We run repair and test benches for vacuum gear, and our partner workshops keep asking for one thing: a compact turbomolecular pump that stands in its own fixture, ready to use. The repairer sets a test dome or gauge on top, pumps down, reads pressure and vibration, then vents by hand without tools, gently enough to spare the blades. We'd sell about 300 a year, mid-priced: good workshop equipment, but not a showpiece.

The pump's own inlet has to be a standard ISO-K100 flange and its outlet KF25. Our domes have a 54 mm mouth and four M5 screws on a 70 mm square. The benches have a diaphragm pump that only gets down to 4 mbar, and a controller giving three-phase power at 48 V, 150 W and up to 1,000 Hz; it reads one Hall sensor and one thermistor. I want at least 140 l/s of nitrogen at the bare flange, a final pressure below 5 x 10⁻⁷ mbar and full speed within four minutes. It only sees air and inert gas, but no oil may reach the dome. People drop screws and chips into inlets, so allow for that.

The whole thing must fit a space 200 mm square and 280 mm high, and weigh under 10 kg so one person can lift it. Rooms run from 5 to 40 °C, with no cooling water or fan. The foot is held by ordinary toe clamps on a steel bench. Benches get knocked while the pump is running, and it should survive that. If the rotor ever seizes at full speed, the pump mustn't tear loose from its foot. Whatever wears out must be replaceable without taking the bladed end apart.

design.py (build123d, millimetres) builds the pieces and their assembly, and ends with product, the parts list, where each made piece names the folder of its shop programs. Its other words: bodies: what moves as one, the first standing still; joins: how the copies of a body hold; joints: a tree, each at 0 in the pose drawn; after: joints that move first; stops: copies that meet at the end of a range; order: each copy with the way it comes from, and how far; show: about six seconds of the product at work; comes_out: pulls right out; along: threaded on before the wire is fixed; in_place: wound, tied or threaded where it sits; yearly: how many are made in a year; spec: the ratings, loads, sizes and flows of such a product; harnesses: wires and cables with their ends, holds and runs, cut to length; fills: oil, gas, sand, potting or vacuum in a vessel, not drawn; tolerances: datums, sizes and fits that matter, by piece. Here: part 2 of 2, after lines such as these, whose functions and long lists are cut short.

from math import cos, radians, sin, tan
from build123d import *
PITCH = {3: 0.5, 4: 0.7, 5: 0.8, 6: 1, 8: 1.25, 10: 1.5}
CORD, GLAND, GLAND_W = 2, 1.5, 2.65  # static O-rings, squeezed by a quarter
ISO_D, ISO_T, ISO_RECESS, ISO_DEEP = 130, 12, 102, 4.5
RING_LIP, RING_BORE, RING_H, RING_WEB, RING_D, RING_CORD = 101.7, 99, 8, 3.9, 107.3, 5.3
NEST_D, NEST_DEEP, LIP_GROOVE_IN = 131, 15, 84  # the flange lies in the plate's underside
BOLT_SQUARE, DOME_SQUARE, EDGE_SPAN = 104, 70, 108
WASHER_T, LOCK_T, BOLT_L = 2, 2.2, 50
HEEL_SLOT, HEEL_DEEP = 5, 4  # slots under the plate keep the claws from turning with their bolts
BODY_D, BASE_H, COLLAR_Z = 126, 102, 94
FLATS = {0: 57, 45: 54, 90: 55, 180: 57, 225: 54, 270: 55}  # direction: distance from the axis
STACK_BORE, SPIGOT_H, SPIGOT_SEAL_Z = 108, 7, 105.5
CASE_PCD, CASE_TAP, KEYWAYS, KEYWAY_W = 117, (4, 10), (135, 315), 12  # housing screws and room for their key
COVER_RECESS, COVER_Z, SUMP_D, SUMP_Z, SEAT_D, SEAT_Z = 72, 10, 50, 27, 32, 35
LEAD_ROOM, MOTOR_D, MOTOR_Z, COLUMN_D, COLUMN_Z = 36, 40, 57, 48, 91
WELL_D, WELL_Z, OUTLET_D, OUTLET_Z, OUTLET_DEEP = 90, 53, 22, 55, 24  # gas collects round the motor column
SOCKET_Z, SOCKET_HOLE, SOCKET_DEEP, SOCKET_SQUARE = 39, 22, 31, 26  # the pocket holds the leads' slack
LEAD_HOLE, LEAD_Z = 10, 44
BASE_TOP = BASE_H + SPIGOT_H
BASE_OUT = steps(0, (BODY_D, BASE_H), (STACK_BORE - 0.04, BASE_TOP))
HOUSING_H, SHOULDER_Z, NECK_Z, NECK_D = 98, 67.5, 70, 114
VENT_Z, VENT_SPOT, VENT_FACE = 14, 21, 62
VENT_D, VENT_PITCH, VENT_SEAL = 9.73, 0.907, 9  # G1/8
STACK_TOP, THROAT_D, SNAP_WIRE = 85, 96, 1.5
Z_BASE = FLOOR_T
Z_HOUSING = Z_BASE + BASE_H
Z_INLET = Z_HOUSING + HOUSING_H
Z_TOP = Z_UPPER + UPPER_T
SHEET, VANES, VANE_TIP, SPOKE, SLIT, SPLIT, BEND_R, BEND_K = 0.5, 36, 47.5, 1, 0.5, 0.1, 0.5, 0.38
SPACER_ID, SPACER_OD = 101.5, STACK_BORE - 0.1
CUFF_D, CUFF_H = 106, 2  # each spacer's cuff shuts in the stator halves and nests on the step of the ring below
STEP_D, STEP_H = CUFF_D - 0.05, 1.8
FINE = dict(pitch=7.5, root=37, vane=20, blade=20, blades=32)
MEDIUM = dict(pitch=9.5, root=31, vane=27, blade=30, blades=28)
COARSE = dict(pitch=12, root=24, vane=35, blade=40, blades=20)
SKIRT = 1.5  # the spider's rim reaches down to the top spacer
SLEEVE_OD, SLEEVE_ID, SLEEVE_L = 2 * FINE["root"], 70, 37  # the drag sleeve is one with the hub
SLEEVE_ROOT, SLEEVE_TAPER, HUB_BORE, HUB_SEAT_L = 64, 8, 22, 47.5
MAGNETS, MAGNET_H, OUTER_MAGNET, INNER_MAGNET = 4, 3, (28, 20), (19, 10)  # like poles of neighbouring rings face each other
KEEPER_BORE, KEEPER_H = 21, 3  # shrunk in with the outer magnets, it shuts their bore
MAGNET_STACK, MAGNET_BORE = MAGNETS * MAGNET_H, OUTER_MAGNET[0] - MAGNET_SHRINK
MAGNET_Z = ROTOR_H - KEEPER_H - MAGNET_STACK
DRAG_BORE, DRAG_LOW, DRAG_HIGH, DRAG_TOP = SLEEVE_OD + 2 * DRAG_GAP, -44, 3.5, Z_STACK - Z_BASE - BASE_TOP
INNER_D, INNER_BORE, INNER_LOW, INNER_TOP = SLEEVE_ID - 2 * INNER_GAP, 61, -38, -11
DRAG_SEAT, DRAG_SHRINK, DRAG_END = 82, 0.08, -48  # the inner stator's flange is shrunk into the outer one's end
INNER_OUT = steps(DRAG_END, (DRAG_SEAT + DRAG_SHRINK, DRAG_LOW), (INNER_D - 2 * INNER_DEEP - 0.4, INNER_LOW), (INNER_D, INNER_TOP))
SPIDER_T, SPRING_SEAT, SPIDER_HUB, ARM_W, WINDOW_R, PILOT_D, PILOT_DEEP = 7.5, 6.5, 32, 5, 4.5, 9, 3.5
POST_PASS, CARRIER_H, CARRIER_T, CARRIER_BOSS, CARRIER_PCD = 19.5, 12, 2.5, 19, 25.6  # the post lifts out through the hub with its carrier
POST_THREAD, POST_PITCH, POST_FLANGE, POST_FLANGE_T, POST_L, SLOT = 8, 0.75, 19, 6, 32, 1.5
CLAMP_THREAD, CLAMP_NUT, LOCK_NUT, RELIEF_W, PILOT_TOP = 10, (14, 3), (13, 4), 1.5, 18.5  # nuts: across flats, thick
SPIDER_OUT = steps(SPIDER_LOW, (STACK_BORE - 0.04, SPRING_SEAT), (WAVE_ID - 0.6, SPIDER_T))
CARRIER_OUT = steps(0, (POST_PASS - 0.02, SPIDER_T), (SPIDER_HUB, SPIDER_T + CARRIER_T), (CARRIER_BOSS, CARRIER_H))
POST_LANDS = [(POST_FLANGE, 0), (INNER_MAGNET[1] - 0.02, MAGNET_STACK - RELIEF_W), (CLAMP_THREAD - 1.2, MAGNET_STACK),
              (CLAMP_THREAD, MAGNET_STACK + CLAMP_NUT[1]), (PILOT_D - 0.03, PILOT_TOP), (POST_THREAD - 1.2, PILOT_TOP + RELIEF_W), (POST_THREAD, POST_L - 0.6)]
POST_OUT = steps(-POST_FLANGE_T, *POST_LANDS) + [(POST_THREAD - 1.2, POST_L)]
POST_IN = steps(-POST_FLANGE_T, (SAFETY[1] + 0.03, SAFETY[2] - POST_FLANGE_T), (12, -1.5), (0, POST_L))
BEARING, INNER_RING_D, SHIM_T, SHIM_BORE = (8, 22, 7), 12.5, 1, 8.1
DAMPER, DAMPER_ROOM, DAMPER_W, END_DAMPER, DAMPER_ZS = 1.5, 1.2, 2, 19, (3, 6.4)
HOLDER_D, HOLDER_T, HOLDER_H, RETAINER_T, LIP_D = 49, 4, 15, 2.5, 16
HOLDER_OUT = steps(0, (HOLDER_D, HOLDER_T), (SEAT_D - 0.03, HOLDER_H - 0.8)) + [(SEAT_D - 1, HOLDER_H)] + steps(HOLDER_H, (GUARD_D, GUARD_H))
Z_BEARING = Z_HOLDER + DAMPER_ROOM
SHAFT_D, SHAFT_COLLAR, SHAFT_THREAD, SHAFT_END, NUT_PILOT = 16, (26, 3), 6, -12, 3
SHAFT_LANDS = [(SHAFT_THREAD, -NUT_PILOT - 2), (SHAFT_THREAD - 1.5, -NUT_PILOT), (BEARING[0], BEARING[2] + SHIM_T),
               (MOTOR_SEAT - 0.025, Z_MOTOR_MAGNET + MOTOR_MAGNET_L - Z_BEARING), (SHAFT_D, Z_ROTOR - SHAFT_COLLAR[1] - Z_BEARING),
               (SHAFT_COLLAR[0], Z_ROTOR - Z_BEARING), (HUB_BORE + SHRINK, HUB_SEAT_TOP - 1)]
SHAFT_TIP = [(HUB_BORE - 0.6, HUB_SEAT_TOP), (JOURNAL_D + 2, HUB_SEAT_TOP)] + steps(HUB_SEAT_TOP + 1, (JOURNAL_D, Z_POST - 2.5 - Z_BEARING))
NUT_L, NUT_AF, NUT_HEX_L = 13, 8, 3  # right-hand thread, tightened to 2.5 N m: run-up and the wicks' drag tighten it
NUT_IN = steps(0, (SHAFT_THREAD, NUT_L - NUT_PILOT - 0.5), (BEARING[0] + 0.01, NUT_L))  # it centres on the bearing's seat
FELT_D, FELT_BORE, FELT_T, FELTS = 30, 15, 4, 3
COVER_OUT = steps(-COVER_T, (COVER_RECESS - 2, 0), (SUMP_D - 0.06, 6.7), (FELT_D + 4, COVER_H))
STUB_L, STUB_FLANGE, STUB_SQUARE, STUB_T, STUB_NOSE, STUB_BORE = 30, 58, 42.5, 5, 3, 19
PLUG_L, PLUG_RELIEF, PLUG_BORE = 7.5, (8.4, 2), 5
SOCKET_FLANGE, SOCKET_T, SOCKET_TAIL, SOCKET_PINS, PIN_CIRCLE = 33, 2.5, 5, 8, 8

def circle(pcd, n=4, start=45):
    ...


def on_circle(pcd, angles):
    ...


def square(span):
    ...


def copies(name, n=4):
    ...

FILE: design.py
def made(material, finish, *names, **more):
    return {name: {"folder": name.lower().replace(" ", "_"), "material": material, "finish": finish, **more} for name in names}


def thread(male, d, pitch, start, end):
    return [{"male": male, "d": d, "pitch": pitch, "from": list(start), "to": list(end)}]


def fkm(d, cord=CORD):
    return {"bought": f"ORING {d:g}x{cord:g}", "material": "rubber FKM", "finish": "black rubber"}


def a2(name):
    return {"bought": name, "material": "stainless steel 304", "finish": "stainless"}


def fits(*seats):
    """Drawing limits of round seats, each given as (diameter, z, band)."""
    return {"general": "ISO 2768-fH", "features": [{"at": [0, d / 2, z], "size": band, "ra": 0.8} for d, z, band in seats]}


def spacer_limits(stage):
    """Drawing limits of a spacer's three fits, and of its height, since six of them add up in the blade gaps."""
    r, height = (STEP_D + SPACER_ID) / 4, stage["pitch"] - SHEET
    limits = fits((SPACER_OD, height / 2, "h7"), (STEP_D, height - STEP_H / 2, "h7"), (CUFF_D, -CUFF_H / 2, "H7"))
    return {**limits, "datums": [[0, r, 0]], "features": limits["features"] + [{"at": [0, r, height], "place": 0.03}]}


def put(names, way, travel):
    return {"put": [names] if isinstance(names, str) else names, "from": way, "travel": travel}


ABOVE, BELOW, FRONT, BACK, LEFT, RIGHT = [0, 0, 1], [0, 0, -1], [0, -1, 0], [0, 1, 0], [-1, 0, 0], [1, 0, 0]
GRADES = {"Fine": FINE, "Medium": MEDIUM, "Coarse": COARSE}
STACKING = [step for grade in GRADES for step in (
    put(f"{grade} stator-1", BACK, 60), put(f"{grade} stator-2", FRONT, 60), put(f"{grade} spacer-1", ABOVE, 70),
    put(f"{grade} stator-3", LEFT, 60), put(f"{grade} stator-4", RIGHT, 60), put(f"{grade} spacer-2", ABOVE, 70))]
LEADS = [("U", "AWG22 PTFE red", 3.2), ("V", "AWG22 PTFE yellow", 3.2), ("W", "AWG22 PTFE blue", 3.2), ("+5V", "AWG28 PTFE orange", 0.02),
         ("HALL", "AWG28 PTFE green", 0.01), ("0V", "AWG28 PTFE black", 0.02), ("NTC1", "AWG28 PTFE white", 0.01), ("NTC2", "AWG28 PTFE grey", 0.01)]
LEAD_COIL = [[30 + i, y, Z_BASE + SOCKET_Z + z] for i, (y, z) in enumerate(on_circle(SOCKET_HOLE - 6, range(135, 590, 45)))]
Z_VENT, Z_OUTLET, Y_OUTLET = Z_HOUSING + VENT_Z, Z_BASE + OUTLET_Z, FLATS[90] + STUB_L
MOTOR = "frameless brushless motor 40 x 32, bore 12 H6, 48 V 150 W, 60000 rpm, vacuum potted, with Hall sensor and thermistor"
GROUND = "ground all over, height within 0.02, magnetised along, samarium-cobalt"
HYBRID = "hybrid ceramic ball bearing 608, 8 x 22 x 7, open, P4, 90000 rpm in oil"

product = {
    "name": "Turbomolecular pump on a repair fixture",
    "yearly": 300,
    "pieces": {
        **made("aluminium 6061-T6", "aluminium", "Lower plate", "Upper plate", "Base", "Drag stator", "Inner drag stator", "Bearing holder",
               "Bottom cover", "Fine spacer", "Medium spacer", "Coarse spacer", "Spider"),
        **made("aluminium 6061-T6", "aluminium", "Housing",
               threads=thread(False, VENT_D, VENT_PITCH, (0, GLAND - VENT_FACE, VENT_Z), (0, -STACK_BORE / 2, VENT_Z))),
        **made("aluminium 6061-T6", "aluminium", "Post carrier", threads=thread(False, POST_THREAD, POST_PITCH, (0, 0, PILOT_DEEP), (0, 0, CARRIER_H))),
        **made("plastic POM", "black plastic", "Knob cap"),
        **made("aluminium 7075-T6", "aluminium", "Rotor", "Magnet keeper"),
        **made("aluminium 5052-H32", "aluminium", "Fine stator", "Medium stator", "Coarse stator"),
        **made("aluminium 5052-H32", "grey anodised aluminium", "Rating plate", "Warning plate"),
        **made("alloy steel 42CrMo4", "zinc steel", "Claw"),
        **made("felt", "felt", "Oil felt"),
        **made("stainless steel 304", "stainless", "Screen", "Outlet stub", "Bearing retainer", "Shim"),
        **made("stainless spring steel 301", "stainless", "Snap ring", flexible=True),
        **made("stainless steel 420", "stainless", "Shaft", threads=thread(True, SHAFT_THREAD, 1, (0, 0, SHAFT_END), (0, 0, SHAFT_LANDS[0][1]))),
        **made("stainless steel 304", "stainless", "Oil nut", threads=thread(False, SHAFT_THREAD, 1, (0, 0, 0), (0, 0, NUT_IN[1][1]))),
        **made("stainless steel 304", "stainless", "Magnet post",
               threads=thread(True, POST_THREAD, POST_PITCH, (0, 0, PILOT_TOP + RELIEF_W), (0, 0, POST_L))
               + thread(True, CLAMP_THREAD, POST_PITCH, (0, 0, MAGNET_STACK), (0, 0, MAGNET_STACK + CLAMP_NUT[1]))),
        **made("stainless steel 304", "stainless", "Vent plug", threads=thread(True, VENT_D, VENT_PITCH, (0, 0, -PLUG_L), (0, 0, -PLUG_RELIEF[1]))),
        "Claw bolt": a2(f"ISO4017 M10x{BOLT_L}"), "Flat washer": a2("ISO7089 M10"),
        "Spring washer": {**a2("spring lock washer M10, DIN 127 B, 10.2 x 18.1 x 2.2"), "grams": 2.6},
        "Housing screw": a2("ISO7380 M4x16"), "Cover screw": a2("ISO4762 M4x12"), "Stub screw": a2("ISO4762 M4x12"),
        "Socket screw": a2("ISO4762 M3x8"), "Carrier screw": a2("ISO4762 M3x8"), "Foot screw": a2("ISO4762 M8x20"), "Lock nut": a2("ISO4035 M8x0.75"),
        "Holder screw": {**a2("vented socket cap screw M3x12"), "grams": 0.9, "threads": thread(True, 3, PITCH[3], (0, 0, 0), (0, 0, -12))},
        "Balance screw": {**a2("vented set screw M3x3"), "grams": 0.1, "threads": thread(True, 3, PITCH[3], (0, 0, 0), (0, 0, -3))},
        "Access plug": {**a2("set screw M5x8, flat point, stainless"), "grams": 0.9, "threads": thread(True, 5, PITCH[5], (0, 0, 0), (0, 0, -8))},
        "Magnet nut": {**a2("thin nut M10x0.75, hexagon 14, 3 thick, stainless"), "grams": 2.3,
                       "threads": thread(False, CLAMP_THREAD, POST_PITCH, (0, 0, 0), (0, 0, CLAMP_NUT[1]))},
        "Dowel": {"bought": "hardened dowel pin 5 m6 x 20, steel, ISO 8734", "material": "hardened steel, 60 HRC", "finish": "ground steel", "grams": 3.1},
        # The two piston seals are drawn as fitted, stretched by 2% onto their grooves
        "Housing seal": fkm(103), "Cover seal": fkm(46), "Outlet seal": fkm(OUTLET_D),
        "Socket seal": fkm(SOCKET_HOLE), "Vent seal": fkm(VENT_SEAL), "Radial damper": fkm(BEARING[1], DAMPER), "Axial damper": fkm(END_DAMPER, DAMPER),
        "Centring ring": {**a2("ISO100 centring ring, stainless, without its O-ring"), "grams": 56},
        "Inlet seal": fkm(RING_D, RING_CORD),
        "Seal support ring": {"bought": "ISO100 outer ring, aluminium", "material": "aluminium 6061-T6", "finish": "aluminium", "grams": 19},
        "Bearing inner ring": {"bought": HYBRID, "material": "stainless steel 440C", "finish": "steel", "grams": 4},
        "Bearing outer ring": {"bought": HYBRID, "material": "stainless steel 440C", "finish": "steel", "grams": 7},
        "Safety bearing": {"bought": "touchdown bearing 8 x 16 x 4, full complement of ceramic balls, open, dry, vacuum cleaned",
                           "material": "stainless steel 440C", "finish": "steel", "grams": 3},  # the shaft's journal runs clear in it
        "Stack spring": {"bought": "wave spring washer 107 x 99 x 0.6, six waves, free height 4.5, 200 N at 2",
                         "material": "stainless spring steel 301", "finish": "stainless", "grams": 6},
        "Outer magnet": {"bought": f"ring magnet 28 h5 x 20 x 3, {GROUND}", "material": "magnet SmCo", "finish": "nickel", "grams": 7.6},
        "Inner magnet": {"bought": f"ring magnet 19 x 10 H7 x 3, {GROUND}", "material": "magnet SmCo", "finish": "nickel", "grams": 5.2},
        "Motor stator": {"bought": MOTOR, "material": "laminated silicon steel, copper, potted", "finish": "copper", "grams": 170},
        "Motor rotor": {"bought": MOTOR, "material": "magnet SmCo", "finish": "nickel", "grams": 43},  # two poles, in a retaining sleeve
        "Socket": {**a2("hermetic power and signal socket, square flange 33, 8 glass-sealed pins, 48 V 5 A"), "grams": 25},
    },
    "bodies": {
        "frame": ["Base-1"],
        "rotor": ["Rotor-1", "Shaft-1", "Motor rotor-1", "Shim-1", "Bearing inner ring-1", "Oil nut-1", "Magnet keeper-1",
                  *copies("Outer magnet", MAGNETS), *copies("Balance screw", 2)],
        "plug": ["Vent plug-1", "Knob cap-1"],
    },
    "joins": [
        *[[p, "Rotor-1", "press"] for p in ["Shaft-1", "Magnet keeper-1", *copies("Outer magnet", MAGNETS)]],  # shrink fits
        ["Inner drag stator-1", "Drag stator-1", "press"], *[[p, "Base-1", "press"] for p in copies("Dowel")],
        ["Motor rotor-1", "Shaft-1", "glue"], ["Motor stator-1", "Base-1", "glue"], ["Snap ring-1", "Housing-1", "snap"],
        ["Rating plate-1", "Base-1", "glue"], ["Warning plate-1", "Base-1", "glue"],
        ["Knob cap-1", "Vent plug-1", "glue"], ["Access plug-1", "Base-1", "glue"],  # the access plug has thread sealant
        *[[s, "Rotor-1", "glue"] for s in copies("Balance screw", 2)],  # locked with vacuum epoxy
        *[[p, "Magnet post-1", "glue"] for p in ["Safety bearing-1", "Magnet nut-1"]],
    ],
    "joints": [
        # The rotor turns in one ball bearing, and its top floats between the magnet rings
        {"name": "rotor", "type": "hinge", "on": "frame", "moves": "rotor", "at": [0, 0, Z_BEARING + BEARING[2] / 2], "axis": BELOW},
        {"name": "vent", "type": "screw", "on": "frame", "moves": "plug", "at": [0, -VENT_FACE, Z_VENT], "axis": FRONT,
         "pitch": VENT_PITCH, "range": [0, 8 * 360], "comes_out": True},
    ],
    "stops": [{"joint": "vent", "at": 0, "between": ["Vent plug-1", "Housing-1"]}],
    "fills": [{"in": "Bottom cover-1", "of": "degassed diester turbopump oil, ISO VG 15", "litres": 0.004}],  # soaked into the felts
    "harnesses": [{
        "name": "Motor leads", "after": "Socket seal-1",
        "ends": {"motor": {"on": "Motor stator-1", "by": "lead", "at": [14, 0, Z_BASE + MOTOR_Z], "out": BELOW, "row": BACK, "pitch": 1.2},
                 "socket": {"on": "Socket-1", "by": "solder", "at": [FLATS[0] - SOCKET_TAIL, 0, Z_BASE + SOCKET_Z], "out": LEFT,
                            "pins": {str(i + 1): [FLATS[0] - SOCKET_TAIL, y, Z_BASE + SOCKET_Z + z] for i, (y, z) in enumerate(circle(PIN_CIRCLE, SOCKET_PINS))}}},
        # Vacuum epoxy holds the leads in the cross hole. They reach 55 out of the base for soldering, and the slack is coiled in the pocket
        "holds": {"hole": {"by": "glue", "on": "Base-1", "at": [22, 0, Z_BASE + LEAD_Z + LEAD_HOLE / 2 - 2], "along": RIGHT}},
        "runs": [["motor", 15, "hole"], {"via": ["hole", 90, *LEAD_COIL, "socket"], "dressed": True}],
        "wires": [[net, f"motor.{i + 1}", f"socket.{i + 1}", wire, amps] for i, (net, wire, amps) in enumerate(LEADS)],
    }],
    "order": [
        {"put": ["Base-1"]}, put(copies("Dowel"), ABOVE, 20), put("Motor stator-1", ABOVE, 60),
        # O-rings are stretched or folded into their grooves, and threaded pieces are screwed in
        put("Socket seal-1", RIGHT, 15), put("Socket-1", RIGHT, 20), put(copies("Socket screw"), RIGHT, 25),
        put("Outlet seal-1", BACK, 15), put("Outlet stub-1", BACK, 20), put(copies("Stub screw"), BACK, 45),
        {"group": "drag", "steps": [{"put": ["Drag stator-1"]}, put("Inner drag stator-1", BELOW, 45)]},
        put("Housing seal-1", ABOVE, 15), put("@drag", ABOVE, 60),
        # The outer magnets and their keeper go in together, clamped on a mandrel until the rotor has cooled
        {"group": "rotor", "steps": [
            {"put": ["Rotor-1"]}, put("Shaft-1", BELOW, 100), *[put(m, ABOVE, 20) for m in [*copies("Outer magnet", MAGNETS), "Magnet keeper-1"]],
            put("Motor rotor-1", BELOW, 80), put("Balance screw-1", ABOVE, 10), put("Balance screw-2", BELOW, 50)]},
        # The group is balanced with its own shim, bearing and oil nut, which then come off again; its screws vary
        put("@rotor", ABOVE, 115),
        {"group": "holder", "steps": [
            {"put": ["Bearing holder-1"]}, put("Axial damper-1", BELOW, 15), put("Radial damper-2", BELOW, 15), put("Radial damper-1", BELOW, 15)]},
        put("Shim-1", BELOW, 40), put("@holder", BELOW, 65), put(["Bearing inner ring-1", "Bearing outer ring-1"], BELOW, 40),
        put("Axial damper-2", BELOW, 30), put("Bearing retainer-1", BELOW, 30), put(copies("Holder screw"), BELOW, 40), put("Oil nut-1", BELOW, 30),
        put("Access plug-1", BELOW, 20),
        *STACKING,
        put("Spider-1", ABOVE, 30), put("Stack spring-1", ABOVE, 15), put("Housing-1", ABOVE, 100),
        *[{"put": [name], "path": [[0, 0, -18], [x / 3, -y / 3, 0]]} for name, (x, y) in zip(copies("Housing screw"), circle(CASE_PCD))],
        {"group": "post", "steps": [
            {"put": ["Magnet post-1"]}, put("Safety bearing-1", BELOW, 10), *[put(m, ABOVE, 30) for m in copies("Inner magnet", MAGNETS)],
            put("Magnet nut-1", ABOVE, 25), put("Post carrier-1", ABOVE, 25), put("Lock nut-1", ABOVE, 10)]},
        # The post goes in through the inlet, set 0.5 low, so that the magnets hold it down until it is screwed
        put("@post", ABOVE, 60), put(copies("Carrier screw"), ABOVE, 20),
        # The offset is now set by a depth gauge from the post's end to the rotor's top. Magnets and lock nut both pull
        # the post up, so locking doesn't shift it; it stays locked until its bearing is changed, and has no joint
        put("Screen-1", ABOVE, 15), {"put": ["Snap ring-1"], "in_place": "opened"},  # pinched shut, it springs open in its groove
        {"group": "cover", "steps": [{"put": ["Bottom cover-1"]}, put("Cover seal-1", ABOVE, 15), *[put(f, ABOVE, 20) for f in copies("Oil felt", FELTS)]]},
        put("@cover", BELOW, 30), put(copies("Cover screw"), BELOW, 25),  # the felts are dosed with their oil, and the bearing with a drop, just before
        put("Vent seal-1", FRONT, 10), put("Vent plug-1", FRONT, 15), put("Knob cap-1", FRONT, 20), put(["Rating plate-1", "Warning plate-1"], FRONT, 15),
        put("Lower plate-1", BELOW, 25), put(copies("Foot screw"), BELOW, 35),
        put("Centring ring-1", ABOVE, 15), put("Inlet seal-1", ABOVE, 15), put("Seal support ring-1", ABOVE, 15), put("Upper plate-1", ABOVE, 30),
        put(copies("Flat washer"), ABOVE, 10), put(copies("Spring washer"), ABOVE, 10),
        *[{"put": [name], "path": [[0, 0, -HEEL_DEEP - 0.5], [x / 3, y / 3, 0]]} for name, (x, y) in zip(copies("Claw"), square(BOLT_SQUARE))],
        put(copies("Claw bolt"), ABOVE, 60),
    ],
    "show": [{"move": {"rotor": 1440}, "seconds": 3.5, "steady": True}, {"move": {"vent": 720}, "seconds": 1.5}, {"move": {"vent": 0}, "seconds": 1}],
    "tolerances": {
        "Base": fits((BASE_OUT[-1][0], BASE_H + 1, "h6"), (WELL_D, BASE_TOP - 4, "H7"), (SEAT_D, SUMP_Z + 4, "H7"),
                     (MOTOR_D + 0.06, COLUMN_Z - 4, "H7"), (SUMP_D, SUMP_Z - 4, "H8")),
        "Housing": fits((STACK_BORE, STACK_TOP - 5, "H7"), (ISO_RECESS, HOUSING_H - 1, "H10")),
        "Upper plate": fits((ISO_RECESS, NEST_DEEP + 2, "H10")),
        "Spider": fits((SPIDER_OUT[0][0], SPIDER_T / 2, "h6"), (POST_PASS, SPIDER_T / 2, "H7"), (CUFF_D, -SKIRT - CUFF_H / 2, "H7")),
        "Post carrier": fits((CARRIER_OUT[0][0], SPIDER_T / 2, "h6"), (PILOT_D, PILOT_DEEP / 2, "H7")),
        "Drag stator": fits((WELL_D - 0.04, -4, "h6"), (DRAG_BORE, 0, "H8"), (DRAG_SEAT, DRAG_END + 2, "H7"), (STEP_D, DRAG_TOP - STEP_H / 2, "h7")),
        "Inner drag stator": fits((INNER_OUT[0][0], DRAG_END + 2, "h6"), (INNER_D, INNER_TOP - 2.5, "h8")),
        "Magnet post": fits((POST_OUT[2][0], MAGNET_H, "h6"), (POST_LANDS[4][0], PILOT_TOP - 1.5, "h6"), (POST_IN[0][0], 1 - POST_FLANGE_T, "H7")),
        "Magnet keeper": fits((OUTER_MAGNET[0], KEEPER_H / 2, "h6")),
        "Bearing holder": fits((HOLDER_OUT[2][0], HOLDER_T + 4, "h6")),
        "Bottom cover": fits((COVER_OUT[2][0], 1, "h8")),
        "Oil nut": fits((NUT_IN[-1][0], NUT_L - 1.5, "H6")),
        "Rotor": fits((HUB_BORE, HUB_SEAT_L / 2, "H5"), (MAGNET_BORE, MAGNET_Z + MAGNET_H, "JS5"),
                      (SLEEVE_OD, -SLEEVE_L / 2, "h8"), (SLEEVE_ID, -SLEEVE_L / 2, "H8")),
        "Shaft": fits(*[(d, z - 3, band) for (d, z), band in ((SHAFT_LANDS[2], "js5"), (SHAFT_LANDS[3], "h5"), (SHAFT_LANDS[6], "js5"), (SHAFT_TIP[-1], "h6"))]),
        **{f"{grade} spacer": spacer_limits(stage) for grade, stage in GRADES.items()},
    },
    "spec": {
        "mates": [["Housing-1", "ISO-K100 flange", [0, 0, Z_INLET], ABOVE], ["Outlet stub-1", "KF25 flange", [0, Y_OUTLET, Z_OUTLET], BACK],
                  ["Housing-1", "G1/8", [0, -VENT_FACE, Z_VENT], FRONT]],
        "vacuum": ["Housing-1", "Base-1", "Bottom cover-1", "Outlet stub-1", "Upper plate-1"], "mbar": 1e-7, "bake_c": 80, "range_c": [5, 40],
        "rpm": 60000, "volts": 48, "watts": 150,  # at run-up; the separate controller holds the fuse and the cut-outs
        "loads": [{"in": "Housing-1", "bar": 1}],  # the air presses from outside
        # The gas is at 1 bar absolute when roughing begins, and under 5 mbar at speed
        "flows": [{"of": "air", "bar": 1, "in": [0, 0, Z_TOP - 0.5], "out": [0, Y_OUTLET - 2, Z_OUTLET]}],
    },
}
